A consumer-electronics brand sells camera drones through large retail chains to people who want steady aerial pictures on holidays and walks. It needs a ready-to-fly folding camera quadcopter that travels in a day bag and is unfolded by hand. The chains reopen the price every year, so the drone must start cheap and leave room to get cheaper.

The user carries it with the camera protected, stands it on flat ground to take off, and changes the battery and the memory card without tools. The picture must stay steady while the aircraft pitches, rolls and swings its nose. Knocks in the bag and hard landings are normal; rain is not.

The maker assembles consumer goods and has a toolroom. Within a day's drive it can buy die casting, turned parts, plastic and rubber moulding, sheet metal, extrusion, wire forming, forging, circuit boards, tube work, painting and printing.

| Need | Target or limit |
|---|---|
| Volume | 50,000 a year |
| Ex-works cost | USD 70 at most |
| Folded, ready for the bag | 210 × 130 × 85 mm at most |
| Flying mass | 620 g at most |
| Flight on one charge | 0.41 h at a mean draw of 62 W |
| Battery voltage | 7.6 V nominal |
| Rotor speed, for noise | 9,000 rpm at most |
| Air temperature | 0 to 38 °C |
| Camera view | From 15° above level to straight down |
| Picture steadied against | 15° of roll and of yaw, each way |
| Standing on a flat floor | No part of the camera touches, in any attitude |
| Memory card | 15 × 11 × 1 mm, changed without tools |
| Charging | From a 5 V USB socket |

## Design

## What 62 W says about the rotors

I plan for 550 g, so each rotor lifts 0.55 × 9.81 / 4 = 1.35 N in a hover. Four rotors 208 mm across sweep 0.136 m². The ideal hover power is 5.4^1.5 / √(2 × 1.2 × 0.136) = 22 W, about a third of the budget. Rotors of 150 mm would raise the draw by 208/150, to 86 W, and cut the flight to about 18 minutes. I take 208 mm.

The structure is sized for 4 N a rotor, three times the hover share.

## Getting long arms beside a short body

Arms on one level must share each flank. In a 210 mm length, each could reach about 85 mm from hinge to motor. At the best opening angle the rotors would stand about 230 mm apart, with tips 11 mm from the centreline just ahead of the nose, close above the camera.

I stack the arms instead. The front pair folds aft at deck height. The rear pair folds forward below it, under a ledge in the body. Hinge to motor is then 128 mm in front and 121 mm behind. Open, neighbouring rotors stand 261 to 267 mm apart, so at least 52 mm separates their tips. The price is an order of unfolding: front arms first, because their landing legs stand in the rear arms' way.

The battery slides into a tunnel from the tail. A lid on top would split the deck and the long flight board that lie above the pack.

## A fold that holds without a tool

A friction hinge needs adjusting as it wears. I use a greased face cam that snaps the arm against a stop at both ends.

- **Spring:** 1.1 mm wire, 8.8 mm outside, two active coils, about 14 N/mm. Squeezed from 9 to 6.7 mm, it gives 32 N.
- **Holding torque:** the ramp rises 1.3 mm in 20° (0.349 rad), so 32 × 1.3 / 0.349 = 0.12 N m before friction. The motor's peak reaction is 0.055 N m.
- **Lift:** 4 N × 128 mm = 512 N mm. The lug under the root and the pin's upper seat take it 15 mm apart, at 34 N each.

The front pins end in a glass-filled bridge across both roots; the rear pins end in the main body.

## Rotors and folding blades

A bought 1,700 rpm/V outrunner gives 9.55 / 1,700 = 5.6 mN m per ampere, or about 55 mN m at its 10 A peak. I estimate the hover at 85 rev/s. Even if a quarter of 62 W all reached one shaft, the torque would be 15.5 / 534 = 29 mN m, inside the 30 mN m rating. The motor's two ball bearings carry the lift directly; no reducer is needed.

Unloaded, the motor would run at 1,700 × 7.6 = 12,900 rpm, so firmware must cap the speed. At 9,000 rpm a blade of about 2.5 g, centred 47 mm out, pulls with 0.0025 × 942² × 0.047 = 104 N. Its 3 mm pin is therefore held at both ends, 2.1 mm deep in the hub and in the cap.

## Keeping the picture still

Geared servos are cheap, but their backlash shows in the picture. Three direct-drive motors, 14 mm across, turn pan, roll and tilt. Each is rated at 2 mN m and peaks at 3. A 20 g load 2.5 mm off its axis asks for 0.5 mN m. The camera hangs between the tilt motor and a 3 × 7 mm ball bearing; glass-filled yokes join the axes.

The firmware holds the aircraft's pitch to 15°, as much as the brief asks in roll and yaw. The tilt therefore turns 15 + 15 = 30° up and 90 + 15 = 105° down; 20° and 90° would leave 5° for a dipped nose and nothing for a raised one. At 105° the lens's rim lies 6.6 mm behind the tilt axis, clear of the yoke's screw heads at 10.5 mm. The flexes cross this axis inside the hollow shaft, where tilting only twists them. Fitted flat at 37.5° down, they twist 67.5° each way, which takes up less than 0.1 mm of slack.

Four silicone bellows carry the gimbal. Tuned below 30 Hz, they pass at most a seventh of an 85 Hz shake: 1 / ((85/30)² − 1) = 0.14. A clip-on guard covers the camera in the bag.

## Materials and processes at 50,000 a year

Carbon tubes would make stiff arms but need end fittings, separate lamp lenses and more handling. The cost aim decides for moulded channels. Their smoked covers are also the lamp lenses, and one cover fits left and right.

| Pieces | Material | Process and what it asks |
|---|---|---|
| Main body, deck, top shell, belly and port covers, power button | ABS | Injection moulded; mostly drawn vertically, slides for cheek panels, louvres and hooks |
| Arms, landing legs, motor caps | PC-ABS | Injection moulded; the arms' channels and cups open downward |
| Arm covers, gimbal guard | PC | Injection moulded, smoked |
| Hinge bridge, hubs and caps, blades, gimbal plate and yokes | PA6-GF30 | Injection moulded |
| Camera case, drum caps | ABS | Injection moulded |
| Battery case and cap | PC-ABS V0 | Injection moulded; case halves lapped and bonded |
| Hinge cams, battery latch | Acetal | Injection moulded |
| Dampers | Silicone | Press moulded, stripped off a core |
| Hinge pins | C10C steel | Cold headed, zinc plated |
| Springs | 304 stainless | Coiled |
| Hinge shims | PET | Die cut |
| Heat spreader | Aluminium 1050 | Stamped, anodised black |
| Flight, video, gimbal, battery and lamp boards | FR4 | Etched and reflowed |

Motors, camera and sensor modules, cells, connectors, antennas, clips, feet and 83 screws are bought.

## Current, heat and leads

Two 3.8 V, 3.4 Ah cells in series give 7.6 V and 25.8 Wh. They lie 2.3 mm apart, room to swell by 2.3 / 20.8 = 11 %. The pack holds its own USB charger. Its four contacts are unevenly spaced, so it cannot be plugged in upside down.

Battery plus and minus run together, so that their fields largely cancel at the compass. Motor leads pass round each hinge cam, with a slack loop beside or above the root. The gimbal's flexes to everything beyond the pan motor run through the hollow motor shafts.

The video board sheds about 2 W through a gap pad into the spreader. Over its 60 cm² of free surface at 15 W/m²K, that is a rise of about 22 K above the air inside.

## Building it and opening it again

1. Clip cam, spring and pin into each arm. Add motor, leg or cap, leads, lamp board and cover, and on the rear arms the propellers.
2. Build the gimbal from the camera outward.
3. Put the rear arms on the belly cover and screw it to the body. Clip their leads, then close the deck over them.
4. Hang the gimbal; fit its board and the video board.
5. Set the front arms on the deck under their bridge. Fit the flight board and solder the motor leads from above.
6. Close the top shell. Fit the front propellers, guard and battery.

One screw opens a hub to change its blades. With the guard and the battery off, four screws from below release the top shell. The arm covers are bonded, so a damaged arm is replaced whole.

## Verdict against the brief

The model that follows still has the smaller cells; it can't be released until they are changed as the table says.

| Target | Verdict |
|---|---|
| 50,000 a year | Met in the choice of processes: the structure is moulded and the hinge pins are cold headed |
| USD 70 | Not costed: bought pieces, tools and labour must be summed before release; served by moulded arms, covers that are also lenses, and pieces shared left and right |
| Folded size | Met with the present pack: 190 × 114 × 75 mm, with the blades laid along the body; to be measured again once the tunnel has grown |
| 620 g | To be weighed with the larger cells: the 550 g estimate has the present two of 72 g, and half as much again would pass the limit |
| 0.41 h at 62 W | Missed in the cold: 25.8 / 62 = 0.417 h leaves no reserve, and cold cells give less. The pack needs cells of more capacity, sized by a discharge test at 0 °C with a reserve for landing; the tunnel is full and must grow with them, inside the folded limit, and their weight takes part of the 70 g still free and raises the draw, which must then be measured against the 62 W |
| 7.6 V | Met |
| 9,000 rpm | To be tested; it rests on the firmware cap |
| 0 to 38 °C | To be tested, the video board first |
| Camera view | Angles met, clear picture missed looking level or up. The tilt's 30° up and 105° down leave 30 − 15 = 15° above level with the nose 15° down, and 105 − 15 = 90° down with it 15° up. Looking level or up, the camera also sees the front propellers, the more so with the nose dipped. Their discs, 104 mm in radius about motors 130 mm out and 43 mm ahead of the lens, come within about 22° of straight ahead; a crop clear of them would leave about half the width of the 80° picture, and less when the gimbal pans or tilts far up. Question to the buyer: is that enough, or may the blades show? |
| Steadying range | Met: 20° each way in roll and pan; picture quality to be tested |
| Camera clear of a flat floor | Met as drawn up to 20° of roll: 5.5 mm under the lens, 2.7 mm under a drum. Not shown at the roll stop: the bellows' sag, 9,810 / (2π × 30)² = 0.28 mm or more, and tolerances come off about 1 mm. If they use it up, the stop must move nearer 20° |
| Memory card | Access met: the 11 mm wide card passes a 16 mm notch in the left pocket with the front arm open; its socket is still to be drawn |
| Battery change | Met without tools: the thumb pad draws the latch down 1.6 mm, and its barb stands 1.1 mm in the deck |
| USB charging | To be tested: check the charger's setting resistors and coil on first samples |
| Knocks and hard landings | Not shown: the bellows' travel must be worked out against the room left under a drum at the roll stop, with stops below the gimbal plate if it is more; then drop tests, folded and open |

Weak spots still open:

- Grass can touch the camera. The buyer must say whether take-off from grass counts; if so, legs and feet must grow.
- The 15° limit on pitch also holds down the speed against the wind; the top speed has to be worked out and put to the buyer.
- The folded rear hubs pass only 0.3 mm under the body's ledge. Play of 0.075 mm to a side in the pin's upper seat can lift them 0.075 × 121 / 15 = 0.6 mm, so the ledge must rise.
- The open rear blades pass the hinge blocks by 7 mm; the arms' give on landing has to be set against that.
- The lamp openings interrupt the bond between arm and cover for 60 mm, so the arms need a twist test and a drop test.
- The motor bridges' switching dead time and the compass error under load need checking on samples.

design.py (build123d, millimetres) builds the pieces and their assembly, and ends with product, the parts list, where each made piece names the folder of its shop programs. Its other words: bodies: what moves as one, the first standing still; joins: how the copies of a body hold; joints: a tree, each at 0 in the pose drawn; stops: copies that meet at the end of a range; followers: pushed along until they touch; springs: their two ends; cables: drawn only; order: each copy with the way it comes from, and how far; show: about six seconds of the product at work; limbs: a latch, tab or flap that bends as part of its piece; yearly: how many are made in a year; spec: the ratings, loads, sizes and flows of such a product; drives: what moves each axis; tools: tool points with their payload; balances: it walks, flies, swims or balances. Part 1 of 3:

FILE: design.py
"""Y runs aft from the nose, +x is the left flank. Outlines are lists of corners (x, y, radius)."""

import functools
import math

from build123d import *


def rect(x0, x1, y0, y1, r=0):
    return [(x0, y0, r), (x1, y0, r), (x1, y1, r), (x0, y1, r)]


SIDES = (1, -1)
WALL = 1.3
CORNER_R, RAIL_R, TIGHT_R = 0.6, 0.4, 0.3  # inside corners of mouldings, beside the battery's rails, and where another piece passes closely
PILOT, CLEAR, HEAD_ROOM, BOSS = 1.6, 2.3, 4.2, 4.2  # for 2 mm thread-forming screws

# Airframe: heights
BELLY, LUG, FLOOR, BLOCK, LEDGE, BROW, DECK, SEAM, ROOF = 2, 5.2, 8.9, 19, 31, 32, 37, 40.5, 50.8
DECK_UNDER = DECK - 1.2
# Airframe: plan, left half, at the seam
NOSE, TEMPLE, SHOULDER, FLANK, TAIL, STERN = (26.4, 0.6, 13), (38.2, 36, 40), (44.1, 61, 16), 23.2, 173.3, 182
PLAN = [NOSE, TEMPLE, SHOULDER, (FLANK, 102, 6), (FLANK, STERN, 6)]
HEAD = [NOSE, TEMPLE, SHOULDER, (21.5, 105.3, 0)]
TOP_LEAN, HEAD_LEAN = 4, 7
BULKHEAD, DECK_BEAM, TUNNEL_RIBS, LEDGE_RIBS = 38.7, 27, (70, 105, 140), ((42, 38), (72, 36.8))
# The block's aft corner is cut back, so that the rear blades pass it by 7
HINGE_BLOCK = [(18, 146, 0), (43.2, 149, 6), (43.2, 164.2, 9), (30.1, TAIL, 4), (18, TAIL, 0)]
POCKET = [(52, 13.6, 0), (20.5, 38.6, 9), (20.5, 50, 4), (23.4, 57, 4), (23.4, 98.5, 0), (52, 98.5, 0)]
LEAD_GATE = [(22.8, 30.9, 0), (26.5, 35.6, 0), (26.5, 44, 0), (15, 44, 0), (15, 30.9, 0)]
# Airframe: side view (y, z, radius)
CHIN = [(-6, 50, 0), (112, 50, 0), (112, LEDGE, 0), (26.4, LEDGE, 7), (24.2, 11, 10), (21.8, 6, 0), (-6, 6, 0)]
BAY = [(-9, BROW, 0), (5.4, BROW, 0.6), (7.6, 15.5, 12), (18.6, 11, 1), (19.4, -2, 0), (-9, -2, 0)]
CHEEK_PANEL, PANEL_DEPTH = [(8.7, 32.3, 1), (25.2, 34, 0.6), (24.6, 14.5, 0.6), (10.8, 17, 8)], 0.35
# Crown of the top shell: y, height, half width and height at the panel line, the same at the edge
CROWN = [(-4, 49, 14, 48.7, 24, 47.4), (2, 53.9, 15, 53.6, 25, 52.4), (8.5, 58, 16.5, 57.3, 28, 53.2), (17, 61.6, 19.5, 60.2, 31, 53.1),
         (30, 64.6, 23, 61.7, 35, 53.5), (46, 66.6, 26, 62.7, 39, 54.2), (62, 67.4, 27, 63.2, 41, 55), (80, 67.7, 22, 64.8, 34, 58),
         (100, 67.8, 16, 66, 24.5, 61.5), (120, 67.8, 14.5, 66.3, 22, 62.5), (140, 67.9, 14.5, 66.4, 22, 62.5), (160, 68, 14.5, 66.5, 22, 62.6),
         (174, 67.6, 14.5, 66.1, 22, 62.3), (186, 65, 14.5, 63.6, 22, 60)]
PANEL_LINE, GROOVE = [(20.3, 14.8, 7.5), (31.2, 63, 10), (15.2, 101, 8), (15.2, 172, 8)], (0.6, 0.3)
PORT = [(9.8, 46.4, 9.5), (15.6, 92, 10)]
PORT_HOOK, PORT_CATCH, PORT_END, SCALLOP = (8, 70), 60.2, 91.4, (4.5, 2)
POCKET_VENTS = {1: (62, 67, 72), -1: (62, 67, 72, 79, 84, 89)}
BUTTON, BUTTON_D, LOUVRES = (0, 126), 8, (43, 46, 49, 52, 55)
# Airframe: screws, left side
DECK_SCREW, BLOCK_SCREW, BELLY_SCREW, KEEL_SCREW, KEEL = (16.5, 43.2), (28.7, 168.8), (16, 54), (17, 145), 5.1
SHELL_SCREWS, TOWER_TOP = [(23.5, 16), (14, 176)], 51
RETAINER_SCREWS, RETAINER_T = [(22.2, 28.3), (17.2, 55.5)], 1.6

# Folds
FRONT_HINGE, FRONT_MOTOR, FRONT_FOLD = (31, 42), (35.8, 170), 127
REAR_HINGE, REAR_MOTOR, REAR_FOLD = (34, 157.8), (35.8, 36.5), 124
ROOT_D, ROOT_H, ROOT_GAP, SHIM_T = 16.8, 13, 0.3, 0.5
ROOT_BORE, ROOT_CEILING = 14.4, 11.4
PIN_D, PIN_AF, PIN_SQUARE, PIN_L, PIN_HEAD_D, PIN_HEAD_AF, PIN_HEAD_H, PIN_FLOAT = 4, 4.2, 11.1, 17.5, 11, 8.8, 1.5, 0.2
CLIP_BORE, CLIP_D, CLIP_T, CLIP_Z = 3.2, 7, 0.6, ROOT_GAP + ROOT_H + SHIM_T  # DIN 6799
# At a stop the cam still has 9 degrees of ramp to go, for 5 to 8 degrees of play on the squares
CAM_D, CAM_T, CAM_SKIRT, LOBE_R, LOBE_H, LOBE_TIP, LOBE_RAMP, LOBE_LIFT = 11.1, 1.6, 5.1, 3.3, 1.3, 6, 20, 0.6
CAM_Z = ROOT_GAP + ROOT_CEILING - LOBE_LIFT - LOBE_H - CAM_T
# On the free spring the cam is already on the pin's square; the clip holds it at 32 N
SPRING_D, SPRING_WIRE, SPRING_COILS, SPRING_FREE, SPRING_FITTED = 8.8, 1.1, 2, 9, CAM_Z - PIN_HEAD_H
PEG_D, PEG_REACH, LEAD_NOTCH, LEAD_X, ROOT_END = 2.6, 7.5, 118, -3.5, 9.5

# Arms, from the hinge along +Y. Rows: station, half width, ridge, then height and width of the outer and of the inner facet
ARM_HALF, ARM_WALL, CUP_D, CUP_DEPTH, CUP_FLOOR = 7.4, 1.2, 22.3, 3.5, 1.5
FRONT = dict(hinge=FRONT_HINGE, motor=FRONT_MOTOR, lug=DECK, fold=FRONT_FOLD, drop=0, cup=18.5, lens=63, lamp=3, screws=54,
             stop=rect(ARM_HALF, 9.8, 5.5, ROOT_END),
             rows=[(0, ARM_HALF, 12.8, 12.2, 0.6, 12.2, 0.6), (37, ARM_HALF, 12.8, 12.2, 0.6, 11.6, 12), (57, ARM_HALF, 16.8, 13.4, 7.5, 11.6, 5.5),
                   (66, ARM_HALF, 17, 13.9, 6, 16.2, 0.8), (104, ARM_HALF, 17, 16.2, 0.8, 16.2, 0.8), (125, 10.4, 18.2, 17.6, 0.6, 17.6, 0.6)])
REAR = dict(hinge=REAR_HINGE, motor=REAR_MOTOR, lug=LUG, fold=REAR_FOLD, drop=2, cup=6, lens=54, lamp=2.5, screws=90,
            stop=[(ARM_HALF, 5.5, 0), (ARM_HALF, ROOT_END, 0), (8, 13, 0.5), (11.2, 11, 1), (11.2, 4, 0)],
            rows=[(0, ARM_HALF, 12.8, 12.2, 0.6, 12.2, 0.6), (36, ARM_HALF, 12.8, 12.2, 0.6, 12.2, 0.6), (80, ARM_HALF, 9.6, 9, 0.6, 9, 0.6),
                  (101.3, ARM_HALF, 7.4, 6.8, 0.6, 6.8, 0.6), (118.3, 10.2, 5.7, 5.1, 0.6, 5.1, 0.6)])
LENS_L, LENS_H, LAMP_HOLES, LAMP_BOARD = 60, 4.6, 48, (60, 7.6, 0.8)
ARM_SEAM, COVER_LIP = 102, (1.1, 2.6)
LEG, FOOT_T = [(0, 5.4, 1), (6, 9.6, 1), (2.2, 11.1, 4), (-2.2, 11.1, 4), (-6, 9.6, 1)], 1
LEG_ROOM = [(0, 6.9, 1), (4.3, 9.9, 0.8), (-4.3, 9.9, 0.8)]
CAP_H = 2.5
LEG_KEY, LEG_KEY_HALF, LEG_FLAT, ANTENNA_L = 5, 5.35, 9.4, 27

# Motors and propellers
BELL_D, BELL_Z, MOTOR_H, BASE_D, MOTOR_PCD, HUB_SCREWS = 22, 4, 13, 19, 12, 12
HUB_L, HUB_W, HUB_T, HUB_CAP_T, PIVOT_R, PIVOT_D, PIVOT_L = 22.6, 8.6, 2, 2.3, 7, 3, 8
BLADE_ROOT_D, BLADE_ROOT_H, BLADE_PLAY, COLLAR_D, COLLAR_H = 7.8, 3.6, 0.1, 7.4, 0.8
BLADE_MID = COLLAR_H + BLADE_ROOT_H / 2
# Blade rows: station, leading edge, trailing edge, their heights, thickness
BLADE = [(1.8, -2.6, 2.6, 2.9, 2.2, 2.9), (7, -3, 3.6, 3.6, 1.7, 3), (12, -4, 8.5, 4.4, -0.2, 2.1), (18, -5.1, 13.8, 4.9, -1.9, 1.6), (25, -5.5, 15.8, 5, -2.2, 1.4),
         (36, -5.4, 15, 5, -1.2, 1.3), (50, -5.2, 12.9, 5, 0.5, 1.2), (65, -4.9, 10.3, 5, 2, 1.1), (80, -4.5, 7.7, 5, 3.1, 1), (91, -3.6, 5.8, 5, 3.7, 0.9), (97, -0.6, 4.2, 4.8, 4.1, 0.9)]
BLADE_EDGE = 0.8

# Gimbal and its guard
PAN_Y, TILT_Y, GIMBAL_Z = 19, 14, 17
GUARD_WALL, GUARD_FRONT, GUARD_SHOULDER = 1.2, -7, 21
CATCH_X, CATCH_Y, CATCH_Z, CATCH_BARB, CATCH_RETURN, CATCH_RELIEF = 23, 13.2, (24.5, 28.5), 0.7, 50, 24.9
GUARD_LUGS = [(23.35, 20, 22.5), (23.6, 29.7, 31.3)]  # outer face, from and to height
GUARD_GRIP = (23, 10.5, 11), [(24.6, 5.2), (27.6, 8), (24.8, 11.6)]
GUARD_DRUM = [(5.4, 23.6, 0), (-1.3, 20.4, 8.5), (-1.3, 2.9, 9.3), (24, 2.4, 0), (24, 24.6, 0)]

# Gimbal
GIMBAL_MOTOR_D, GIMBAL_MOTOR_L, GIMBAL_HOLES, YOKE_T = 14, 6.5, 8.4, 1.3
DAMPERS, DAMPER_NECK, DAMPER_D, DAMPER_WALL, DAMPER_H, PAN_STOP = [(14.6, 10), (14.6, 28)], 5, 9.4, 0.5, 4, (10.2, 22)
PLATE_Z, BRIDGE_Y, CAMERA_HALF, DRUM_D, DRUM_END = DECK + DAMPER_H, TILT_Y + 11.8, 8, 17.2, 19
PAN_TOP, UPRIGHT_Y, CHEEK_X = PLATE_Z - GIMBAL_MOTOR_L, BRIDGE_Y + YOKE_T + GIMBAL_MOTOR_L, CAMERA_HALF + GIMBAL_MOTOR_L
CAMERA, LENS_D, LENS_REACH, CAMERA_SCREW = rect(-7.5, 8.8, -7.2, 7.2, 3.5), 8, 11, (6.4, 0)

# Boards (half width, front, back, thickness) and sensors
FLIGHT_Z, FLIGHT_BOARD, FLIGHT_SCREWS = 46.5, (19.6, 74, 171.5, 1.6), [(15.3, 102), (15.3, 167.5)]
VIDEO_Z, VIDEO_BOARD, VIDEO_SCREWS = 41, (21, 61, 98, 1), [(16.5, 64.5), (16.5, 94.5)]
GIMBAL_BOARD_Z, GIMBAL_BOARD, GIMBAL_BOARD_SCREW = 45.5, (18.5, 5, 33, 1), (13.5, 19)
PROCESSOR, GAP_PAD, GAP_PAD_AT = (-5, 79, 10, 1), (28, 18, 0.8), (1, 78)
SPREADER_HALF, SPREADER_T, SPREADER_SCREW, SPREADER_HOLES = [(19, 67.5, 2), (19, 91, 2), (12.2, 91, 2), (12.2, 105.5, 2), (19, 105.5, 2), (19, 160, 2)], 0.8, (12, 140), (1.6, 4)
SPREADER_Z = VIDEO_Z - GAP_PAD[2] - SPREADER_T
SATELLITE_Z, SATELLITE_SCREW = 57, (13, 150)
FLOW, FLOW_Z, FLOW_SCREW = (0, 47), 15, (8.6, 47)
CONTACT_SCREW, LEAD_SLOT = (12, 56), rect(23.2, 26.2, 163.4, 171.4, 1.2)
BUTTON_STOP, BUTTON_FLANGE, SWITCH_H = 64.2, (62.7, 63.8), 5
# Where leads land on the boards
PHASE_X, PHASE_PITCH, FRONT_BRIDGE_Y, REAR_BRIDGE_Y = 17.4, 7.6, 86.8, 152.5
BATTERY_LEAD, BATTERY_LEAD_D = (3, 102), 3
FRONT_LAMP_PLUG, REAR_LAMP_PLUG, LAMP_HOLE = (16.2, 108.5), (8, 167.6), (1.5, 28.3)
GIMBAL_PLUG, FLOW_PLUG, SATELLITE_PLUG, RADIO_PLUG, LINK_PLUG = (8.7, 108.5), (-8.85, 108.5), (13.2, 137), (-16, 114.6), (-11.6, 137.4)
VIDEO_PLUG, VIDEO_RADIO_PLUG, VIDEO_FLEX_PLUG, CARD_SOCKET = (-8.5, 94.6), (11, 65.4), (0, 66.4), (14.4, 84)
GIMBAL_POWER_PLUG, FLEX_PLUG_X, FLEX_PLUG_Y, PLUG_H = (8, 9.6), dict(ROLL=-6.7, PAN=-2.5, IMU=2.5, TILT=6.7), 29.3, 2.9
STRAP_X, TAB_X, TAB_Z, FRONT_CLIP, REAR_CLIP = 13.5, 4, 6.8, (8.5, 50.4), (24, 158)

# Battery
PACK_HALF, PACK_FRONT, PACK_BACK, PACK_Z, PACK_H, PACK_WALL = 19.3, 61.5, 173.5, FLOOR + WALL, 25.3, 1.1
PACK_TAPER, PACK_CHAMFER, PACK_LAP, RAIL_X, GRIP_HALF = (2.8, 7), 0.7, 1, PACK_HALF + 0.3, 22
# The cells lie 2.3 apart, which lets them swell by 11 %, and off centre, which leaves a duct for both straps
PACK_MID, CELL, CELL_X, CELL_Y, CELL_PAD = PACK_Z + PACK_H / 2, (35, 94.5, 10.4), -0.5, 71.2, 2.3
THERMISTOR, THERMISTOR_AT, THERMISTOR_LAND = (3.6, 12, 0.6), (-9, 158), (-9, 5.8)
PACK_BOARD_Y, PACK_BOARD = 168, (17.6, 11.1, 1)
CHARGE_LAMPS, CHARGE_LAMP_Z, CHARGE_SOCKET_X = (-6, -2, 2, 6), 19.1, 10.9
LATCH_WINDOW, LATCH_Y, LATCH_SEAT, LATCH_TRAVEL = rect(-4.4, 4.4, 175.5, 179.2, 0.5), 177.2, 23.5, 1.6
LATCH_SPRING = dict(wire=0.35, outer=3.8, active_coils=6, free_length=13, fitted_length=9.1)


# ---------------------------------------------------------------- sketches and features

def both(half):
    """A symmetric outline from its left half."""
    return [*half, *((-x, y, r) for x, y, r in reversed(half))]


def flip(corners, side):
    return [(side * x, y, r) for x, y, r in corners]


def pairs(*places):
    return [(side * x, y) for x, y in places for side in SIDES]


def polar(r, angle, about=(0, 0)):
    return about[0] + r * math.cos(math.radians(angle)), about[1] + r * math.sin(math.radians(angle))


def square(side, about, angle, r=0):
    return [(*polar(side / math.sqrt(2), angle + 45 + 90 * k, about), r) for k in range(4)]


def web(start, end, thickness=WALL):
    """The outline of a rib between two places."""
    normal = math.degrees(math.atan2(end[1] - start[1], end[0] - start[0])) + 90
    return [(*polar(way * thickness / 2, normal, at), 0) for at, way in ((start, 1), (start, -1), (end, -1), (end, 1))]


def tan(angle):
    return math.tan(math.radians(angle))


def outline(corners, z=0, grow=0):
    """A closed wire at height z through rounded corners, offset outward by grow."""
    points = [Vector(x, y, z) for x, y, _ in corners]
    turn = math.copysign(1, sum(a.cross(b).Z for a, b in zip(points, points[1:] + points[:1])))
    bends = []
    for k, (p, (_, _, r)) in enumerate(zip(points, corners)):
        u, v = (p - points[k - 1]).normalized(), (points[(k + 1) % len(points)] - p).normalized()
        p += Vector(u.Y + v.Y, -u.X - v.X) * (turn * grow / (1 + u.dot(v)))
        half = math.acos(u.dot(v)) / 2
        r = r and max(r + grow * math.copysign(1, turn * u.cross(v).Z), 0.2)
        bends.append((p - u * (r * math.tan(half)), p + (v - u).normalized() * (r / math.cos(half) - r), p + v * (r * math.tan(half)), r))
    edges = []
    for (a, middle, b, r), following in zip(bends, bends[1:] + bends[:1]):
        if r:
            edges.append(Edge.make_three_point_arc(a, middle, b))
        edges.append(Edge.make_line(b, following[0]))
    return Wire(edges)


def stack(corners, *levels, on=Plane.XY):
    """A solid through one outline at several levels (height, offset)."""
    return Solid.make_loft([on * outline(corners, z, grow) for z, grow in levels], ruled=True)


def prism(corners, start, end, draft=1, grow=0, on=Plane.XY):
    """An outline drawn from start to end, narrowing by the draft."""
    return stack(corners, (start, grow), (end, grow - abs(end - start) * tan(draft)), on=on)


def across(corners, grow=0, half=70):
    """A side view (y, z) drawn right across the body."""
    return prism(corners, -half, half, 0, grow, Plane.YZ)


def turned(*levels, at=(0, 0), on=Plane.XY):
    """A round solid through levels (height, diameter)."""
    section = [(0, 0, levels[0][0]), *((d / 2, 0, z) for z, d in levels), (0, 0, levels[-1][0])]
    return Solid.revolve(Face(Wire.make_polygon(section)), 360, Axis.Z).moved(on.location * Pos(*at) * Rot(0, 0, 17))


def cone(d, start, end, draft=1, at=(0, 0), on=Plane.XY):
    return turned((start, d), (end, d - 2 * abs(end - start) * tan(draft)), at=at, on=on)


def cut(*tools):
    add(list(tools), mode=Mode.SUBTRACT)


def keep(tool):
    add(tool, mode=Mode.INTERSECT)


def pad(corners, start, end, draft=1, grow=0, on=Plane.XY):
    add(prism(corners, start, end, draft, grow, on))


def pocket(corners, start, end, draft=1, grow=0, on=Plane.XY):
    cut(prism(corners, start, end, draft, grow, on))


def bosses(places, d, tip, root, draft=1, on=Plane.XY):
    """Round bosses, d across at the tip."""
    add([cone(d, tip, root, -draft, at, on) for at in places])


def bores(places, d, floor, mouth, draft=0, on=Plane.XY):
    """Round holes, d across at the floor."""
    cut(*(cone(d, floor, mouth, -draft, at, on) for at in places))


def pilots(places, floor, mouth):
    """Blind holes for thread-forming screws."""
    bores(places, PILOT - 0.05, floor, mouth, 0.5)


def within(edges, x=(0, 200), y=(-200, 200), z=(-200, 200)):
    """The edges that lie between these limits, left and right alike; one number stands for a plane."""
    limits = [span if isinstance(span, tuple) else (span, span) for span in (x, y, z)]

    def fits(edge):
        points = [edge.position_at(part) for part in (0, 0.25, 0.5, 0.75, 1)]
        return all(low - 0.01 < at < high + 0.01 for p in points for at, (low, high) in zip((abs(p.X), p.Y, p.Z), limits))
    return [edge for edge in edges if fits(edge)]


def inside_corners(part, **limits):
    """The edges between these limits where two faces meet in a hollow angle."""
    normals, hollow = {}, []
    for face in part.faces():
        for edge in within(face.edges(), **limits):
            normal = face.normal_at(edge.position_at(0.5))
            if edge in normals and normal.cross(normals[edge]).dot(edge.tangent_at(0.5)) < -0.4:
                hollow.append(edge)
            normals[edge] = normal
    return hollow


def blend(part, radius=CORNER_R, **limits):
    """Rounds the inside corners between these limits."""
    fillet(inside_corners(part, **limits), radius)


def eased(room, radius=CORNER_R, **limits):
    """A room with its edges between these limits rounded; cut from a piece, it leaves round inside corners."""
    return room.fillet(radius, within(room.edges(), **limits))


def cove(wall, floor, out, up, start, end, on=Plane.XY):
    """A bead that rounds a stretch of the corner between a wall at x and a floor at y; out and up point into the open."""
    corners = [(-0.02, 1, 0), (-0.02, 0, CORNER_R), (1, 0, 0), (1, -0.3, 0), (-0.3, -0.3, 0), (-0.3, 1, 0)]
    return prism([(wall + out * u, floor + up * v, r) for u, v, r in corners], start, end, 0, on=on)


def pin_seats(places, face):
    """Over a root: room for the hinge's clip, and the bore for the pin's journal with a lead-in."""
    room = face + CLIP_T + 0.3
    cut(*(turned((face - 0.1, CLIP_D + 0.7), (room, CLIP_D + 0.6), (room, PIN_D + 0.8), (room + 0.4, PIN_D + 0.15), (face + 4, PIN_D + 0.15), at=at) for at in places))


# ---------------------------------------------------------------- airframe

@functools.cache
def crown(sunk=0, wall=0):
    """All that lies under the top shell's crown, lowered by sunk, or by a wall square to it."""
    sections = []
    for k, (y, top, panel_x, panel_z, edge_x, edge_z) in enumerate(CROWN):
        before, after = CROWN[max(k - 1, 0)], CROWN[min(k + 1, len(CROWN) - 1)]
        rise, fall = (after[1] - before[1]) / (after[0] - before[0]), (panel_z - edge_z) / (edge_x - panel_x)
        half = [(0, top, 0), (0.55 * panel_x, top - 0.22 * (top - panel_z), 0.1), (panel_x, panel_z, 0.6 * fall),
                (edge_x, edge_z, fall), (edge_x + 9, edge_z - 9.5 * fall, fall)]
        points = [Vector(x, y, z - sunk - wall * math.hypot(1, rise, slope)) for x, z, slope in half]
        points = [Vector(-p.X, y, p.Z) for p in points[:0:-1]] + points
        skirt = [points[-1], Vector(points[-1].X, y, 20 - sunk - wall), Vector(points[0].X, y, 20 - sunk - wall), points[0]]
        sections.append(Wire([Edge.make_spline(points, parameters=list(range(9))), *(Edge.make_line(a, b) for a, b in zip(skirt, skirt[1:]))]))
    return Solid.make_loft(sections)


def shell_plan(wall=0, start=DECK):
    return prism(both(PLAN), start, 72, TOP_LEAN, (SEAM - start) * tan(TOP_LEAN) - wall)


@functools.cache
def shell_room(wall=WALL):
    return shell_plan(wall, DECK - 2) & crown(wall=wall)


def shell_notches():
    """The step of the seam round the nose, and the two hinge pockets."""
    nose = prism(both([(52, -9, 0), (52, POCKET[0][1] + 1, 0), (24, 38, 0)]), DECK - 3, SEAM, 0)
    return [nose, *(prism(flip(POCKET, side), DECK - 3, ROOF, 3, 0.4) for side in SIDES)]


def port_window():
    x, y = PORT_HOOK
    return prism(rect(-x - 1.3, x + 1.3, y - 12, y + 12, 3), 55, 72, 0)


def port_seat():
    return prism(both(PORT), 55, 72, 0) - crown(1.1)


def scallop(grow=0):
    """A hollow behind the port's cover that leads a fingernail under its edge."""
    (half, depth), top = SCALLOP, CROWN[7][1]
    side = [(PORT_END - 4, 72, 0), (PORT_END - 4, top - depth, 0), (PORT_END + 1, top - depth, 3), (PORT_END + 11, top + 1, 0), (PORT_END + 11, 72, 0)]
    return across(side, grow) & prism(rect(-half, half, PORT_END - 1.6, PORT_END + 10, 2), 62, 73, -1, grow)


def make_top_shell():
    with BuildPart() as shell:
        add(shell_plan() & crown())
        fillet([e for e in shell.edges() if e.bounding_box().min.Z > ROOF], 0.8)
        cut(eased(shell_room(), 0.8, z=(ROOF, 72)))
        # Panel line
        width, depth = GROOVE
        cut(prism(both(PANEL_LINE), 50, 72, 0, width / 2) - prism(both(PANEL_LINE), 49, 73, 0, -width / 2) - crown(depth))
        # Ledge and window of the accessory port
        add((prism(both(PORT), 55, 72, 0, 1.2) & crown(0.7)) - crown(2.3))
        # Two skirts for the cover's hooks
        x, y = PORT_HOOK
        add([prism(flip(rect(x + 1.38, x + 2.6, y - 4.5, y + 4.5), side), PORT_CATCH, 67, -0.5) & crown(1.5) for side in SIDES])
        # The scallop's floor
        add(scallop(1.2) & crown(0.7))
        cut(port_seat(), scallop())
        cut(port_window())
        cut(*shell_notches())
        # Screw bosses and the power button's guide
        posts = [cone(BOSS, TOWER_TOP, 72, -1, at) for at in pairs(*SHELL_SCREWS)] + [cone(BOSS, SATELLITE_Z + 1, 72, -1, at) for at in pairs(SATELLITE_SCREW)]
        add([post & crown(0.7) for post in [*posts, cone(BUTTON_D + 2.8, BUTTON_STOP, 72, -1, BUTTON)]])
        for (x, y), reach in [*((at, BOSS / 2 + 0.5) for at in (*SHELL_SCREWS, SATELLITE_SCREW)), (BUTTON, BUTTON_D / 2 + 2)]:
            blend(shell, TIGHT_R, x=(x - reach, x + reach), y=(y - reach, y + reach))
        pilots(pairs(SHELL_SCREWS[0]), TOWER_TOP + 5.6, TOWER_TOP - 1)
        pilots(pairs(SHELL_SCREWS[1]), TOWER_TOP + 12, TOWER_TOP - 1)
        pilots(pairs(SATELLITE_SCREW), SATELLITE_Z + 7, SATELLITE_Z)
        bores([BUTTON], BUTTON_D + 0.4, 60, 72, 0.5)
        # Air from the gimbal's bay and the pockets' vents passes the boards and leaves by louvres in the tail
        cut(*(prism(rect(-9, 9, z, z + 1.4, 0.6), 3.5 - STERN, -STERN - 1, -2, on=Plane.XZ) for z in LOUVRES))
    return shell.part


def make_port_cover():
    x, y = PORT_HOOK
    with BuildPart() as cover:
        add((prism(both(PORT), 55, 72, 0, -0.25) & crown()) - crown(1.1))
        # A flat at the back takes a fingernail and sinks the gate; two snap hooks
        pocket(rect(-16, 16, PORT_END, PORT_END + 3), 60, 72, 0)
        for side in SIDES:
            hook = [(x, 66.6, 0), (x + 1.2, 66.6, 0), (x + 1.2, PORT_CATCH + 0.05, 0), (x + 1.8, PORT_CATCH - 0.35, 0), (x + 1.2, PORT_CATCH - 2, 0), (x + 0.15, PORT_CATCH - 2, 0)]
            add(prism(flip(hook, side), -y - 4, -y + 4, 0, on=Plane.XZ) & prism(rect(-20, 20, y - 3, y + 3), 67, 55))
    return cover.part


def head(wall=0):
    """The nose with its cheeks and hinge ledges."""
    top = SEAM + 4 * wall
    return prism(both(HEAD), top, 0, HEAD_LEAN, (top - SEAM) * tan(HEAD_LEAN) - wall) & across(CHIN, -wall)


def fuselage(wall=0, front=21):
    return prism(rect(-FLANK - 0.2, FLANK + 0.2, front, 200), DECK + 4 * wall, FLOOR + wall, 1, -wall) & prism(rect(-40, 40, 0, TAIL + 20 * wall), DECK + 8, 0, 0.5, 8 * tan(0.5))


def hinge_block(side, wall=0):
    return prism(flip(HINGE_BLOCK, side), DECK + 4 * wall, BLOCK + wall, 1.5, -wall)


def bay_mouth():
    """The gimbal's bay is open below, as far back as the bulkhead."""
    return prism(rect(-21.2, 21.2, 10, BULKHEAD), FLOOR + 3, 0, -3, -0.1)


def rim_step():
    """Behind the pockets' front edge the rim drops to the deck."""
    return prism(both([(*POCKET[1][:2], 0), POCKET[0], (52, 200, 0)]), DECK, 50, -3)


def catch_relief(side):
    """Under the guard's catch its rib is cut back, clear of the gimbal's drum."""
    return prism(flip(rect(CATCH_X - 1.5, CATCH_RELIEF, CATCH_Y - 1.4, CATCH_Y + 0.3), side), CATCH_Z[0] - 0.3, 0, -3)


def make_main_body():
    with BuildPart() as body:
        add([head(), fuselage(), *(hinge_block(side) for side in SIDES)])
        # Round corners under the ledges and the hinge blocks, and all round the inside
        blend(body, x=(22, 30), y=(0, 110))
        fillet(inside_corners(body, y=(140, 150)) + inside_corners(body, z=BLOCK), CORNER_R)
        nose = head(WALL)
        chin = [edge for edge in within(nose.edges(), y=(20, 110), z=(0, LEDGE + WALL)) if abs(edge.center().X) > 15]
        cut(nose.fillet(CORNER_R, chin), eased(fuselage(WALL, 12), RAIL_R, z=FLOOR + WALL), *(eased(hinge_block(side, WALL), z=BLOCK + WALL) for side in SIDES))
        # Bulkhead behind the gimbal, with two towers for the deck's screws
        floor = FLOOR + WALL
        for half, top in ((22.4, DECK_BEAM - 0.5), (19.6, DECK_UNDER)):
            pad(rect(-half, half, BULKHEAD + 0.3, BULKHEAD + 1.9), FLOOR + 0.5, top, 0.6)
        bosses(pairs(DECK_SCREW), 6.6, DECK_UNDER - 6, FLOOR + 0.5)
        fillet([edge for edge in inside_corners(body, x=(13, 20), y=(BULKHEAD + 1, BULKHEAD + 2)) if edge.length > 15], RAIL_R)
        blend(body, TIGHT_R, x=(0, 22.2), y=(BULKHEAD, DECK_SCREW[1] + 4), z=(floor, DECK_BEAM - 0.5))
        # A rail guides the pack from the mouth on, and a rib stops it short of its connector
        add([prism(flip(rect(RAIL_X, RAIL_X + 1, PACK_FRONT, TAIL - 2, 0.4), side), PACK_Z - 0.5, PACK_Z + 2.8, 0) for side in SIDES])
        blend(body, RAIL_R, x=(RAIL_X, RAIL_X + 1), y=(PACK_FRONT, TAIL), z=floor)
        add([prism(flip(rect(11.3, 12.5, PACK_FRONT - 8.5, PACK_FRONT), side), PACK_MID, FLOOR + 0.5, -0.55) for side in SIDES])
        blend(body, TIGHT_R, x=(11, 13), y=(PACK_FRONT - 9, PACK_FRONT + 1), z=floor)
        # Ribs along the tunnel and under the hinges
        add([prism(flip(rect(RAIL_X + 0.5, 22.4, y - 0.6, y + 0.6), side), FLOOR + 0.5, LEDGE - 2, 0.5) for side in SIDES for y in TUNNEL_RIBS])
        blend(body, TIGHT_R, x=(RAIL_X + 1.2, 22.2), y=(TUNNEL_RIBS[0] - 1, TUNNEL_RIBS[-1] + 1), z=(floor, LEDGE - 2))
        for y, reach in LEDGE_RIBS:
            add([prism(flip(rect(22.6, reach, y - 0.5, y + 0.5), side), LEDGE + 0.8, DECK_UNDER, 0.5) for side in SIDES])
            fillet([edge for edge in inside_corners(body, y=(y - 1, y + 1), z=(LEDGE + WALL, DECK_UNDER)) if edge.bounding_box().min.Z < DECK_UNDER - 1], TIGHT_R)
        # Ribs that catch the guard
        add([prism(flip(rect(CATCH_X, 40, CATCH_Y - 1.1, CATCH_Y), side), CATCH_Z[1] + 0.7, FLOOR, -0.5, -0.05) & head(WALL / 2) - catch_relief(side) for side in SIDES])
        cut(across(BAY), bay_mouth(), rim_step())
        # Sunk panel on each cheek
        cut(across(CHEEK_PANEL) - prism(both(HEAD), SEAM, 0, HEAD_LEAN, -PANEL_DEPTH))
        cut(across([(TAIL - 1.4, PACK_Z + 0.05, 0), (TAIL + 1, PACK_Z + 0.05, 0), (TAIL + 1, PACK_Z - 1.15, 0)], half=21))
        blend(body, TIGHT_R, x=(CATCH_RELIEF - 1, 29), y=(CATCH_Y - 2, CATCH_Y + 1), z=(12, CATCH_Z[1] + 1))
        # Screw bosses and the rear pins' seats
        bosses(pairs(DECK_SCREW), BOSS, DECK_UNDER, DECK_UNDER - 6.5)
        bosses(pairs(BELLY_SCREW), BOSS, FLOOR + 6.5, FLOOR + 0.5)
        bosses(pairs(KEEL_SCREW), BOSS, KEEL, FLOOR + 0.5)
        bosses(pairs(FLOW_SCREW), BOSS, FLOW_Z, FLOOR + 0.5)
        bosses(pairs(BLOCK_SCREW), BOSS - 0.3, DECK - 3, BLOCK + 0.5, 0.7)
        bosses(pairs(REAR_HINGE), 7, BLOCK + 3.5, BLOCK + 0.5)
        bosses(pairs(REAR_HINGE), CLIP_D + 3.2, BLOCK + 2.2, BLOCK + 0.5)
        feet = [*inside_corners(body, x=(5, 19), y=(44, 57), z=floor), *inside_corners(body, y=(140, 150), z=FLOOR), *inside_corners(body, x=(28, 40), y=(150, 164), z=BLOCK + WALL)]
        fillet(feet, CORNER_R)
        bores(pairs(DECK_SCREW), HEAD_ROOM, DECK_UNDER - 7.3, FLOOR - 1, 1)
        pilots(pairs(DECK_SCREW), DECK_UNDER - 5.5, DECK)
        pilots(pairs(BELLY_SCREW), FLOOR + 5.4, FLOOR - 1)
        pilots(pairs(KEEL_SCREW), KEEL + 5.3, KEEL - 1)
        pilots(pairs(FLOW_SCREW), FLOW_Z - 4.5, FLOW_Z + 1)
        pilots(pairs(BLOCK_SCREW), BLOCK + 7, BLOCK - 1)
        pilots(pairs(BLOCK_SCREW), BLOCK + 8.3, DECK)
        pin_seats(pairs(REAR_HINGE), BLOCK)
        # Ways for the rear leads, the flow camera and cooling air
        cut(*(prism(flip(LEAD_SLOT, side), BLOCK - 1, BLOCK + 2, 0) for side in SIDES))
        bores([FLOW], 9, FLOOR - 1, FLOOR + 2)
        cut(*(prism(rect(-13, 13, y - 1.5, y + 1.5, 1.4), FLOOR - 1, FLOOR + 2, 0) for y in range(78, 160, 10)))
    return body.part


def heading(arm, side):
    """The turn about z that lays an arm's +Y along the folded arm."""
    (x0, y0), (x1, y1) = arm["hinge"], arm["motor"]
    return -side * math.degrees(math.atan2(x1 - x0, y1 - y0))


def outboard(arm, side):
    """The sign of the arm's own X that looks away from the body."""
    return side if arm is FRONT else -side


def cam_angle(arm, side):
    """The cam's lobes lie half way through the fold."""
    return heading(arm, side) - outboard(arm, side) * arm["fold"] / 2


def hinge_seat(arm):
    """On the lug under each root: a spigot with a socket for the pin's head, a peg for the folded arm and a buttress for the open one."""
    lug = arm["lug"]
    for side in SIDES:
        at, hand = (side * arm["hinge"][0], arm["hinge"][1]), outboard(arm, side)
        add(turned((lug, ROOT_BORE - 0.3), (lug + 1.7, ROOT_BORE - 0.3), (lug + 2.1, ROOT_BORE - 0.8), at=at))
        cut(stack(square(PIN_HEAD_AF + 0.2, at, cam_angle(arm, side), 1.2), (lug - PIN_FLOAT, 0), (lug + 1.7, 0), (lug + 2.2, 0.3)))
        folded = Pos(*at) * Rot(0, 0, heading(arm, side))
        add(folded * cone(PEG_D, lug + 2.8, lug - 0.5, 0, (-hand * (ARM_HALF + PEG_D / 2), PEG_REACH)))
        add(folded * Rot(0, 0, -hand * arm["fold"]) * prism(flip(arm["stop"], hand), lug - 0.3, lug + ROOT_H + 0.5, 0.55, 0.005))


BELLY_PLAN = both([(FLANK - 0.2, BULKHEAD + 0.3, 2), (FLANK - 0.2, 146.6, 0), (42.8, 149, 6), (42.8, TAIL, 6.6)])
BELLY_WALL = rect(-FLANK + 0.4, FLANK - 0.4, BULKHEAD + 0.5, TAIL - 0.2, 1.8)


def belly_room():
    corners = [(x, y, 3.1) for x, y, _ in BELLY_WALL]
    return eased(stack(corners, (BELLY + WALL, -2.3), (LUG - 0.4, -WALL - 0.1), (FLOOR + 1, -WALL + 0.05)), z=BELLY + WALL)


def make_belly_cover():
    with BuildPart() as belly:
        add(stack(BELLY_PLAN, (BELLY, -1.1), (BELLY + 1.4, -0.05), (LUG, 0)))
        pad(BELLY_WALL, LUG - 0.5, FLOOR)
        cut(belly_room())
        # Round corners where the lugs leave the wall
        add([cove(side * (BELLY_WALL[1][0] - 0.02), LUG, side, 1, -HINGE_BLOCK[0][1] - 1, 2 - TAIL, Plane.XZ) for side in SIDES])
        # Towers for its screws, seats for the feet, window and vents
        bosses(pairs(BELLY_SCREW), 6.6, FLOOR, BELLY + 0.5)
        bosses(pairs(KEEL_SCREW), 6.4, KEEL, BELLY + 0.5)
        bosses(pairs(BLOCK_SCREW), 6.4, BLOCK, LUG - 0.5)
        fillet([*inside_corners(belly, y=(50, 58), z=BELLY + WALL), *inside_corners(belly, x=(25, 33), y=(165, TAIL - 0.5), z=LUG)], CORNER_R)
        hinge_seat(REAR)
        bores(pairs(KEEL_SCREW), HEAD_ROOM, KEEL - 1.3, BELLY - 1, 1)
        bores(pairs(KEEL_SCREW), CLEAR, BELLY, KEEL + 1)
        bores(pairs(BELLY_SCREW), HEAD_ROOM, FLOOR - 1.3, BELLY - 1, 1)
        bores(pairs(BLOCK_SCREW), HEAD_ROOM, BLOCK - 1.3, BELLY - 1, 0.7)
        bores(pairs(BELLY_SCREW, BLOCK_SCREW), CLEAR, FLOOR - 2, BLOCK + 1)
        bores(pairs(REAR_HINGE), 13.4, BELLY + 1, BELLY - 1)
        bores([FLOW], 9, BELLY + 2, BELLY - 1, 15)
        cut(*(prism(flip(rect(3, 15, y - 0.9, y + 0.9, 0.8), side), BELLY - 1, BELLY + 2, 0) for side in SIDES for y in range(76, 132, 5)))
    return belly.part


# The rear leads' notch opens aft, under the top shell's wall, so that leads with their plug on are laid in sideways
DECK_HALF, NOTCH_X, NOTCH_Y = 21.8, RAIL_X + 1.5, (164.6, 170.5)
DECK_NOTCH = [(NOTCH_X, NOTCH_Y[0], 0.5), (FLANK, NOTCH_Y[0], 0.5), (FLANK, TAIL, 0), (DECK_HALF, TAIL, 0), (DECK_HALF, NOTCH_Y[1], 0.3), (NOTCH_X, NOTCH_Y[1], 0.3)]


def deck_plan(start, end):
    inset = -WALL - 0.15 - (SEAM - DECK_UNDER) * tan(HEAD_LEAN)
    ears = [prism(flip(HINGE_BLOCK, side), start, end, 0, -WALL - 0.3) for side in SIDES]
    return prism(both(HEAD), start, end, 0, inset).fuse(prism(rect(-DECK_HALF, DECK_HALF, 90, STERN - 1.4, 4.6), start, end, 0), *ears)


def pocket_wall(side):
    """The back of a front hinge pocket, with notches for cooling air and for the memory card and a fingernail."""
    wall = prism(flip(POCKET, side), DECK - 0.5, ROOF, 0.6, 1.65) - prism(flip(POCKET, side), DECK - 1, ROOF + 1, -0.6)
    wall &= prism(both(PLAN), DECK - 1, ROOF + 1, TOP_LEAN, -WALL - 0.8) & prism(rect(-50, 50, 0, 95), DECK - 1, ROOF + 1)
    notches = [*((y - 1, y + 1, DECK + 2) for y in POCKET_VENTS[side]), *[(CARD_SOCKET[1] - 8, CARD_SOCKET[1] + 8, DECK + 1.5)] * (side > 0)]
    return wall.cut(*(across([(y0, z, 0), (y1, z, 0), (y1 + 0.3, ROOF + 2, 0), (y0 - 0.3, ROOF + 2, 0)], half=26.5) for y0, y1, z in notches))


def make_deck():
    """Roof of the battery tunnel and floor of the front pockets; it carries the boards and the gimbal."""
    with BuildPart() as deck:
        pad(rect(-50, 50, -5, STERN + 5), DECK_UNDER, DECK, 0)
        # A beam on each side carries the arm's lift from the retainer's posts, and two ribs run across under the hinges
        add([prism(flip(rect(20.05, 21.6, 23, 58), side), DECK_UNDER + 0.5, DECK_BEAM, 0.6) for side in SIDES])
        add([prism(rect(-half, half, y - 0.7, y + 0.7), DECK_UNDER + 0.5, LEDGE + WALL + 0.4) for half, y in ((34.5, BULKHEAD - 0.8), (37.5, 49))])
        # Two rails guide the pack; at the mouth they reach down as walls between it and the rear leads
        rail = lambda side: prism(flip(rect(RAIL_X - 0.1, RAIL_X + 1.45, PACK_FRONT - 1, TAIL, 0.5), side), DECK_UNDER + 0.5, BLOCK + WALL + 0.3, 0.55)
        add([rail(side) - prism(rect(-30, 30, 50, HINGE_BLOCK[0][1]), DECK_UNDER - 2.8, BLOCK, -1) for side in SIDES])
        bosses(pairs(PAN_STOP), 2.4, PAN_TOP - 1.6, DECK_UNDER + 0.5)
        add([pocket_wall(side) for side in SIDES])
        # Lips that locate the top shell, posts and towers
        add([prism(flip(rect(20.15, 21.6, 108, 144), side), DECK - 0.5, DECK + 2.5) for side in SIDES])
        # Webs back the buttresses and the retainer's posts, a post the power switch
        ties = [web(SHELL_SCREWS[0], (30.6, 28.9)), web(RETAINER_SCREWS[0], (26.3, 33.3)), web(RETAINER_SCREWS[1], (21.2, 53.9))]
        add([prism(flip(tie, side), DECK - 0.5, ROOF - 0.4, 0.6, 0.1) for tie in ties for side in SIDES])
        bosses([BUTTON], 2.6, FLIGHT_Z - 0.1, DECK - 0.5)
        add([prism(flip(rect(8.3, 9.7, GAP_PAD_AT[1] - 9, GAP_PAD_AT[1] + 11), side), DECK - 0.5, SPREADER_Z, 0) for side in SIDES])
        bosses(pairs(SPREADER_SCREW), 3.4, SPREADER_Z, DECK - 0.5)
        bosses(pairs(*RETAINER_SCREWS), BOSS - 0.2, ROOF, DECK - 0.5, 0.7)
        bosses(pairs(*FLIGHT_SCREWS), BOSS, FLIGHT_Z, DECK - 0.5)
        bosses(pairs(*VIDEO_SCREWS), BOSS, VIDEO_Z, DECK - 0.5)
        bosses(pairs(*SHELL_SCREWS), 6.4, TOWER_TOP, DECK - 0.5)
        # Round corners where walls, ribs and posts meet each other and the plate
        fillet([edge for edge in inside_corners(deck) if edge.bounding_box().size.Z > 2.5], CORNER_R + 0.1)
        for face in (DECK, DECK_UNDER):
            blend(deck, z=face)
        keep(deck_plan(BLOCK, TOWER_TOP + 1))
        cut(*(prism(flip(LEAD_GATE, side), DECK + 1.8, ROOF + 2, -1.2) for side in SIDES))
        hinge_seat(FRONT)
        # A rib backs the latch's window, and two screws sink into dimples
        pad(rect(-14, 14, STERN - 2.8, STERN - 1.4), DECK, DECK + 3, 0.6)
        bosses(pairs(BLOCK_SCREW), 5.9, DECK - 3, DECK_UNDER + 0.5)
        bores(pairs(SPREADER_SCREW), 1.1, DECK_UNDER - 1, SPREADER_Z + 1)
        bores(pairs(*VIDEO_SCREWS), PILOT, DECK_UNDER - 1, VIDEO_Z + 1)
        for places, mouth in ((RETAINER_SCREWS, ROOF), (FLIGHT_SCREWS, FLIGHT_Z)):
            pilots(pairs(*places), mouth - 9.5, mouth + 1)
        bores(pairs(*SHELL_SCREWS), HEAD_ROOM, TOWER_TOP - 1.3, DECK_UNDER - 1, 0.7)
        bores(pairs(BLOCK_SCREW), 4, DECK - 1.8, DECK + 1)
        bores(pairs(*SHELL_SCREWS, DECK_SCREW, BLOCK_SCREW, CONTACT_SCREW), CLEAR, DECK - 4, TOWER_TOP + 1)
        # Seats of the dampers; windows for the pan motor, the leads and the battery's latch
        bores(pairs(*DAMPERS), DAMPER_NECK, DECK_UNDER - 1, DECK + 1)
        bores([(0, PAN_Y)], GIMBAL_MOTOR_D + 3, DECK_UNDER - 1, DECK + 1)
        windows = [rect(-7.5, 7.5, 53.5, 58.5, 1), rect(-6, 1, 41, 45.5, 1), LATCH_WINDOW, *(flip(DECK_NOTCH, side) for side in SIDES)]
        cut(*(prism(window, DECK_UNDER - 1, DECK + 1, 0) for window in windows))
    return deck.part


RETAINER = both([(17, 34, 2), (19.5, 25, 2), (31, 25, 1), (40.6, 61, 13), (23, 96, 1), (21, 96, 1), (21, 59, 1), (14.5, 59, 2), (13, 50, 2)])


def make_hinge_retainer():
    """One bridge over both front roots: the roof of the pockets and the upper seat of the pins."""
    top = ROOF + RETAINER_T
    with BuildPart() as retainer:
        pad(RETAINER, ROOF, top, 0)
        bosses(pairs(FRONT_HINGE), 7, ROOF + 3.5, top - 0.5)
        bosses(pairs(FRONT_HINGE), CLIP_D + 3.2, ROOF + 2.2, ROOF, 0)
        arch = prism(both([(22, top + 5, 4), (33, top + 0.5, 0), (33, ROOF, 0)]), -60, -20, 0, on=Plane.XZ)
        add([prism(rect(-32.5, 32.5, y - 0.65, y + 0.65), top - 0.5, top + 6) & arch for y in (37, 47)])
        pin_seats(pairs(FRONT_HINGE), ROOF)
        bores(pairs(*RETAINER_SCREWS), CLEAR, ROOF - 1, top + 1)
    return retainer.part


GUARD_BROW = both([(25.6, 1.7, 12), (34.3, 28, 0)])


def guard_skin(wall=0):
    """Skirt, drum and central box of the gimbal guard, or the room in them."""
    upper, lower = GUARD_BROW, both([(21.6, 9.3, 4), (27.6, 28, 0)])
    skirt = Solid.make_loft([outline(lower, 9 + wall, -wall), outline(upper, BROW + wall / 2, -wall)], ruled=True)
    drum = across(GUARD_DRUM, -wall) & prism(both([(19.9, -4, 0), (28.2, 27, 0)]), 26, 0, 1.5, -wall)
    if wall in (0, GUARD_WALL):
        drum = drum.fillet(CORNER_R if wall else 1.2, [e for e in drum.edges() if abs(e.center().X) > 15 and e.center().Y < 22 and e.center().Z < 23.9 - wall])
    face, root = rect(-10, 10, 4.4, 19.7, 5.6), rect(-11.2, 11.2, 3.5, 25, 3)
    ends = [(face, GUARD_FRONT + wall, -wall - 0.7), (face, GUARD_FRONT + wall + 0.7, -wall), (root, 7.5 + wall, -wall)]
    box = Solid.make_loft([Plane.XZ * outline(corners, -y, grow) for corners, y, grow in ends], ruled=True)
    if wall == GUARD_WALL:
        box = eased(box, y=(GUARD_FRONT, 0))
    return skirt.fuse(drum, box)


def make_gimbal_guard():
    with BuildPart() as guard:
        # The creases between skirt, drum and box are rounded as far as the drum's shoulders
        skin, middle = guard_skin(), prism(rect(-GUARD_SHOULDER, GUARD_SHOULDER, GUARD_FRONT - 1, 30), 0, BROW + 1, 0)
        add(skin & middle)
        blend(guard, y=(GUARD_FRONT, 7))
        add(skin - middle)
        # A wedge on each flank gives the fingers a hold
        (x, y, z), base = GUARD_GRIP
        add([Solid.make_loft([Vertex(side * x, y, z), Wire.make_polygon([(side * u, BAY[4][0], v) for u, v in base])], ruled=True) for side in SIDES])
        cut(guard_skin(GUARD_WALL))
        keep(across(BAY, -0.2))
        # Two tongues snap behind ribs in the cheeks and let go at a pull, and two toes rest on the cheeks' tips
        low, high = CATCH_Z
        for side in SIDES:
            tongue = [(CATCH_X - 1.6, 5, 0), (CATCH_X - 0.5, 5, 0), (CATCH_X - 0.1, 7, 0), (CATCH_X - 0.1, CATCH_Y, 0),
                      (CATCH_X + CATCH_BARB, CATCH_Y + (CATCH_BARB + 0.1) / tan(CATCH_RETURN), 0), (CATCH_X - 0.2, CATCH_Y + 3, 0), (CATCH_X - 1.2, CATCH_Y + 3, 0)]
            add(prism(flip(tongue, side), low - 1, high + 1, 0) & prism(rect(-30, 30, low, high), -4, -20, 1, on=Plane.XZ) & prism(GUARD_BROW, BROW, 20, 14, -0.5))
            add(prism(flip(rect(22.6, 24.6, 6 + WALL, 8.9), side), -9, -20.4, 0.5, 0.05, Plane.XZ) & guard_skin(GUARD_WALL / 2))
            # Stiff lugs above and below each tongue stand inside the cheek's edge and take a push from the side
            for x, z0, z1 in GUARD_LUGS:
                lug = [(x - 1.7, 5.6 if z0 < low else 4.9, 0), (x, 6.7 if z0 < low else 5.2, 0), (x, 8.6, 0), (x - 0.5, 9.6, 0), (x - 1.4, 9.6, 0)]
                pad(flip(lug, side), z0, z1, 0)
        # Round roots for the tongues and the toes
        blend(guard, RAIL_R, y=(4, 7), z=(low - 0.5, high + 0.5))
        blend(guard, x=(22, 24.5), y=(12, 19), z=(7, 9.2))
    return guard.part


# ---------------------------------------------------------------- arms, hinges, propellers

def arm_length(arm):
    return math.dist(arm["hinge"], arm["motor"])


def underside(arm, y):
    """The height of an arm's lower edge: it falls from the root to the cup."""
    return -arm["drop"] * min(max((y - 11) / (arm_length(arm) - 23), 0), 1)


def below_arm(arm, lift=0):
    end = arm_length(arm)
    stations = (-30, 11, end - 12, end + 30) if arm["drop"] else (-30, end + 30)
    return across([*((y, underside(arm, y) + lift, 0) for y in stations), (end + 30, -30, 0), (-30, -30, 0)], half=40)

def beam(arm, hand, wall=0):
    """The faceted beam from root to cup, or the channel in it."""
    sections = []
    for k, (y, half, top, outer_z, outer_w, inner_z, inner_w) in enumerate(arm["rows"]):
        if wall and k == 0:
            y = ROOT_END
        if wall and k == len(arm["rows"]) - 1:
            y, half, top, outer_z, inner_z = y - 8.4, half - 1.3, *(z - 0.5 * (arm is FRONT) for z in (top, outer_z, inner_z))
        side, share = lambda z: half - wall - z * tan(1), 1 - wall / half
        low, top, outer_z, inner_z = -4 - wall, top - 1.1 * wall, outer_z - 1.1 * wall, inner_z - 1.1 * wall
        points = [(-side(low), low), (side(low), low), (side(outer_z), outer_z), (side(outer_z) - outer_w * share, top), (inner_w * share - side(inner_z), top), (-side(inner_z), inner_z)]
        lean = wall and {0: 1, len(arm["rows"]) - 1: -1}.get(k, 0) * tan(1)
        section = Wire.make_polygon([(hand * x, y + lean * z, z) for x, z in points])
        if wall == ARM_WALL:
            section = Face(section).fillet_2d(CORNER_R, [corner for corner in section.vertices() if corner.Z > 0]).outer_wire()
        sections.append(section)
    return Solid.make_loft(sections, ruled=True)


def lens_notch(arm, play=0):
    y0, y1 = arm["lens"] - LENS_L / 2 + play, arm["lens"] + LENS_L / 2 - play
    return across([(y0 - 0.5, -6, 0), (y1 + 0.5, -6, 0), (y1, underside(arm, y1) + LENS_H - play, 0), (y0, underside(arm, y0) + LENS_H - play, 0)], half=30)


def lamp_screws(arm):
    return [(0, arm["lens"] + side * LAMP_HOLES / 2) for side in SIDES]


def motor_screws(arm, hand):
    return [polar(MOTOR_PCD / 2, 90 - hand * (90 - arm["screws"]) + turn, (0, arm_length(arm))) for turn in (60, 180, 300)]


def arm_rooms(arm, hand):
    """What the lower half of the mould forms: root, channel, cup, the ways for the leads and the notch for a leg."""
    end, top = arm_length(arm), arm["cup"]
    notch = lambda half, y0, y1, z: prism(rect(-half, half, y0, y1, 0.8), z, -5, -3)
    # The root's two notches are arched, since the stop's force passes over them
    arch = lambda half, y0, y1: prism(both([(half, 7.6, 0.9 * half), (half + 0.7, -5, 0)]), -y0, -y1, 0, on=Plane.XZ)
    leg = Pos(0, end) * Rot(0, 0, -hand * (90 - arm["screws"])) * notch(LEG_KEY_HALF + 0.05, 6, 14, LEG_KEY + 0.1)
    ceiling = top - CUP_DEPTH - CUP_FLOOR
    channel = beam(arm, hand, ARM_WALL)
    channel = channel.fillet(RAIL_R, [edge for edge in within(channel.edges(), y=(end - 12.5, end)) if edge.center().Z > -4])
    return [eased(cone(ROOT_BORE - 0.4, ROOT_CEILING, -5, -1), z=ROOT_CEILING), channel, eased(cone(CUP_D - 2.5, ceiling, -5, -0.8, (0, end)), z=ceiling),
            Pos(hand * LEAD_X, 0) * arch(1.1, 4, ROOT_END + 2), arch(2.6, 5, 10).rotate(Axis.Z, hand * LEAD_NOTCH), notch(3, end - 14, end - 8, top - 1.9), *[leg] * (arm is FRONT)]


def lobe(tip, start, end):
    """A lobe of a face cam about +Y, with a helical ramp on each side; tip is half its angle at the crest."""
    def sector(half, z):
        inner, outer = ([(*polar(r, 90 + k * half), z) for k in (-1, 0, 1)] for r in (LOBE_R, CAM_D / 2 - 0.1))
        return Wire([Edge.make_three_point_arc(*outer), Edge.make_line(outer[2], inner[2]), Edge.make_three_point_arc(*inner[::-1]), Edge.make_line(inner[0], outer[0])])
    return Solid.make_loft([sector(tip + LOBE_RAMP, start), sector(tip, end)], ruled=True)


def folding_arm(arm, hand):
    end, top = arm_length(arm), arm["cup"]
    with BuildPart() as part:
        add([turned((-4, ROOT_D + 0.14), (ROOT_H - 0.5, ROOT_D - 0.44), (ROOT_H, ROOT_D - 1.4)), beam(arm, hand), cone(CUP_D, top, -4.5, -0.8, (0, end))])
        cut(*arm_rooms(arm, hand))
        cut(below_arm(arm), lens_notch(arm))
        if arm is FRONT:
            cut(across([(ARM_SEAM - 0.2, -3, 0), (ARM_SEAM + 0.2, -3, 0), (ARM_SEAM + 0.45, 20, 0), (ARM_SEAM - 0.45, 20, 0)]) - beam(arm, hand, 0.25))
        # Motor seat
        cut(eased(cone(BASE_D + 0.3, top - CUP_DEPTH, top + 1, -1, (0, end)), z=top - CUP_DEPTH))
        bores([(0, end)], 5.5, top - 6, top)
        bores(motor_screws(arm, hand), CLEAR, top - 6, top)
        # Lobes that snap the arm to either stop, and the bore for the pin
        crest = arm["fold"] / 2 - LOBE_TIP - LOBE_RAMP * (1 - LOBE_LIFT / LOBE_H)
        add([lobe(crest, ROOT_CEILING, ROOT_CEILING - LOBE_H).rotate(Axis.Z, turn) for turn in (0, 180)])
        cut(turned((ROOT_CEILING - 0.1, PIN_D + 0.7), (ROOT_CEILING + 0.3, PIN_D + 0.2), (ROOT_H + 1, PIN_D + 0.2)))
        # Bosses for the lamp board and the cover
        seat = arm["lamp"] + LAMP_BOARD[2]
        add([cone(BOSS - 0.2, seat, 20, -0.7, at) & beam(arm, hand, ARM_WALL / 2) for at in lamp_screws(arm)])
        pilots(lamp_screws(arm), seat + 4.6, seat - 1)
    return part.part


def make_front_arm_left():
    return folding_arm(FRONT, outboard(FRONT, 1))


def make_front_arm_right():
    return folding_arm(FRONT, outboard(FRONT, -1))


def make_rear_arm_left():
    return folding_arm(REAR, outboard(REAR, 1))


def make_rear_arm_right():
    return folding_arm(REAR, outboard(REAR, -1))


def arm_cover(arm):
    """Bonded in by its two lips, it closes the channel to a box that is stiff in twist; its two dark strips are the lamp's lens."""
    half, flare, end = ARM_HALF - ARM_WALL - 0.15, arm["rows"][-2][0] + 1, arm_length(arm) - 11.6
    plan = lambda x, front, back, r: both([(x, front, r), (x, flare, 0), (x + 0.13 * (back - flare), back, r)])
    with BuildPart() as cover:
        pad(plan(half, ROOT_END + 0.4, end, 0.5), -5, 5, 0)
        keep(below_arm(arm, COVER_LIP[1]))
        cut(prism(plan(half - COVER_LIP[0], 0, end + 1, 0), -5, 6, 0) - below_arm(arm, 1.1))
        strips = prism(rect(-ARM_HALF, ARM_HALF, 0, end), -3, 7, 1, 0.05) & lens_notch(arm, 0.12)
        add(strips - prism(rect(-half, half, -1, end + 1), -4, 8, -1, -0.25))
        # Screw seats
        bosses(lamp_screws(arm), 6.3, arm["lamp"], -3)
        cut(below_arm(arm))
        bores(lamp_screws(arm), HEAD_ROOM, arm["lamp"] - 1.2, -4)
        bores(lamp_screws(arm), CLEAR, 0, 6)
    return cover.part


def make_front_arm_cover():
    return arm_cover(FRONT)


def make_rear_arm_cover():
    return arm_cover(REAR)


CAP_SCREWS = [polar(MOTOR_PCD / 2, 90 + turn) for turn in (60, 180, 300)]
LEG_H = DECK + ROOT_GAP - FOOT_T


def seat_height(arm):
    """From the lower rim of an arm's cup to the underside of the motor's seat."""
    return arm["cup"] + arm["drop"] - CUP_DEPTH - CUP_FLOOR


def leg_room():
    return prism(LEG_ROOM, LEG_KEY + 1, 1.5 - LEG_H, 0.6)


def make_landing_leg():
    """It closes a front cup from below, and holds an antenna."""
    seat = seat_height(FRONT)
    with BuildPart() as leg:
        bosses([(0, 0)], CUP_D - 2.4, 1.3, 0, 0)
        # A flat sinks the gate
        pocket(rect(LEG_FLAT, 12, -5, 5), -1, 2, 0)
        pad(LEG, 0, -LEG_H, 0.9)
        # Its top keys into the cup's wall, and two webs tie it to the screws' bosses
        key = [LEG[0], (LEG_KEY_HALF, 9, 0), (LEG_KEY_HALF, 13, 0), (-LEG_KEY_HALF, 13, 0), (-LEG_KEY_HALF, 9, 0)]
        add(prism(key, 0, LEG_KEY) & cone(CUP_D + 0.5, 0, LEG_KEY + 1, 0.8))
        add([prism(flip(web(CAP_SCREWS[2], (3.4, 8.6), 1.8), side), 0.5, LEG_KEY - 0.2) for side in SIDES])
        cut(leg_room())
        # The motor's screws hold it
        bosses(CAP_SCREWS, 6.2, seat, 0.5, 0.7)
        bores(CAP_SCREWS, HEAD_ROOM, seat - 1.2, -1, 0.7)
        bores(CAP_SCREWS, CLEAR, seat - 2, seat + 1)
    return leg.part


def make_motor_cap():
    """It closes a rear cup from below."""
    seat = seat_height(REAR)
    with BuildPart() as cap:
        add(turned((-CAP_H, CUP_D - 2.8), (-0.8, CUP_D), (0, CUP_D + 0.1)))
        cut(turned((1.2 - CAP_H, CUP_D - 4.8), (0.1, CUP_D - 2.3)))
        # The motor's screws hold it
        bosses(CAP_SCREWS, 6.2, seat, 0.6 - CAP_H)
        bores(CAP_SCREWS, HEAD_ROOM, seat - 1.2, -CAP_H - 1, 1)
        bores(CAP_SCREWS, CLEAR, seat - 2, seat + 1)
    return cap.part
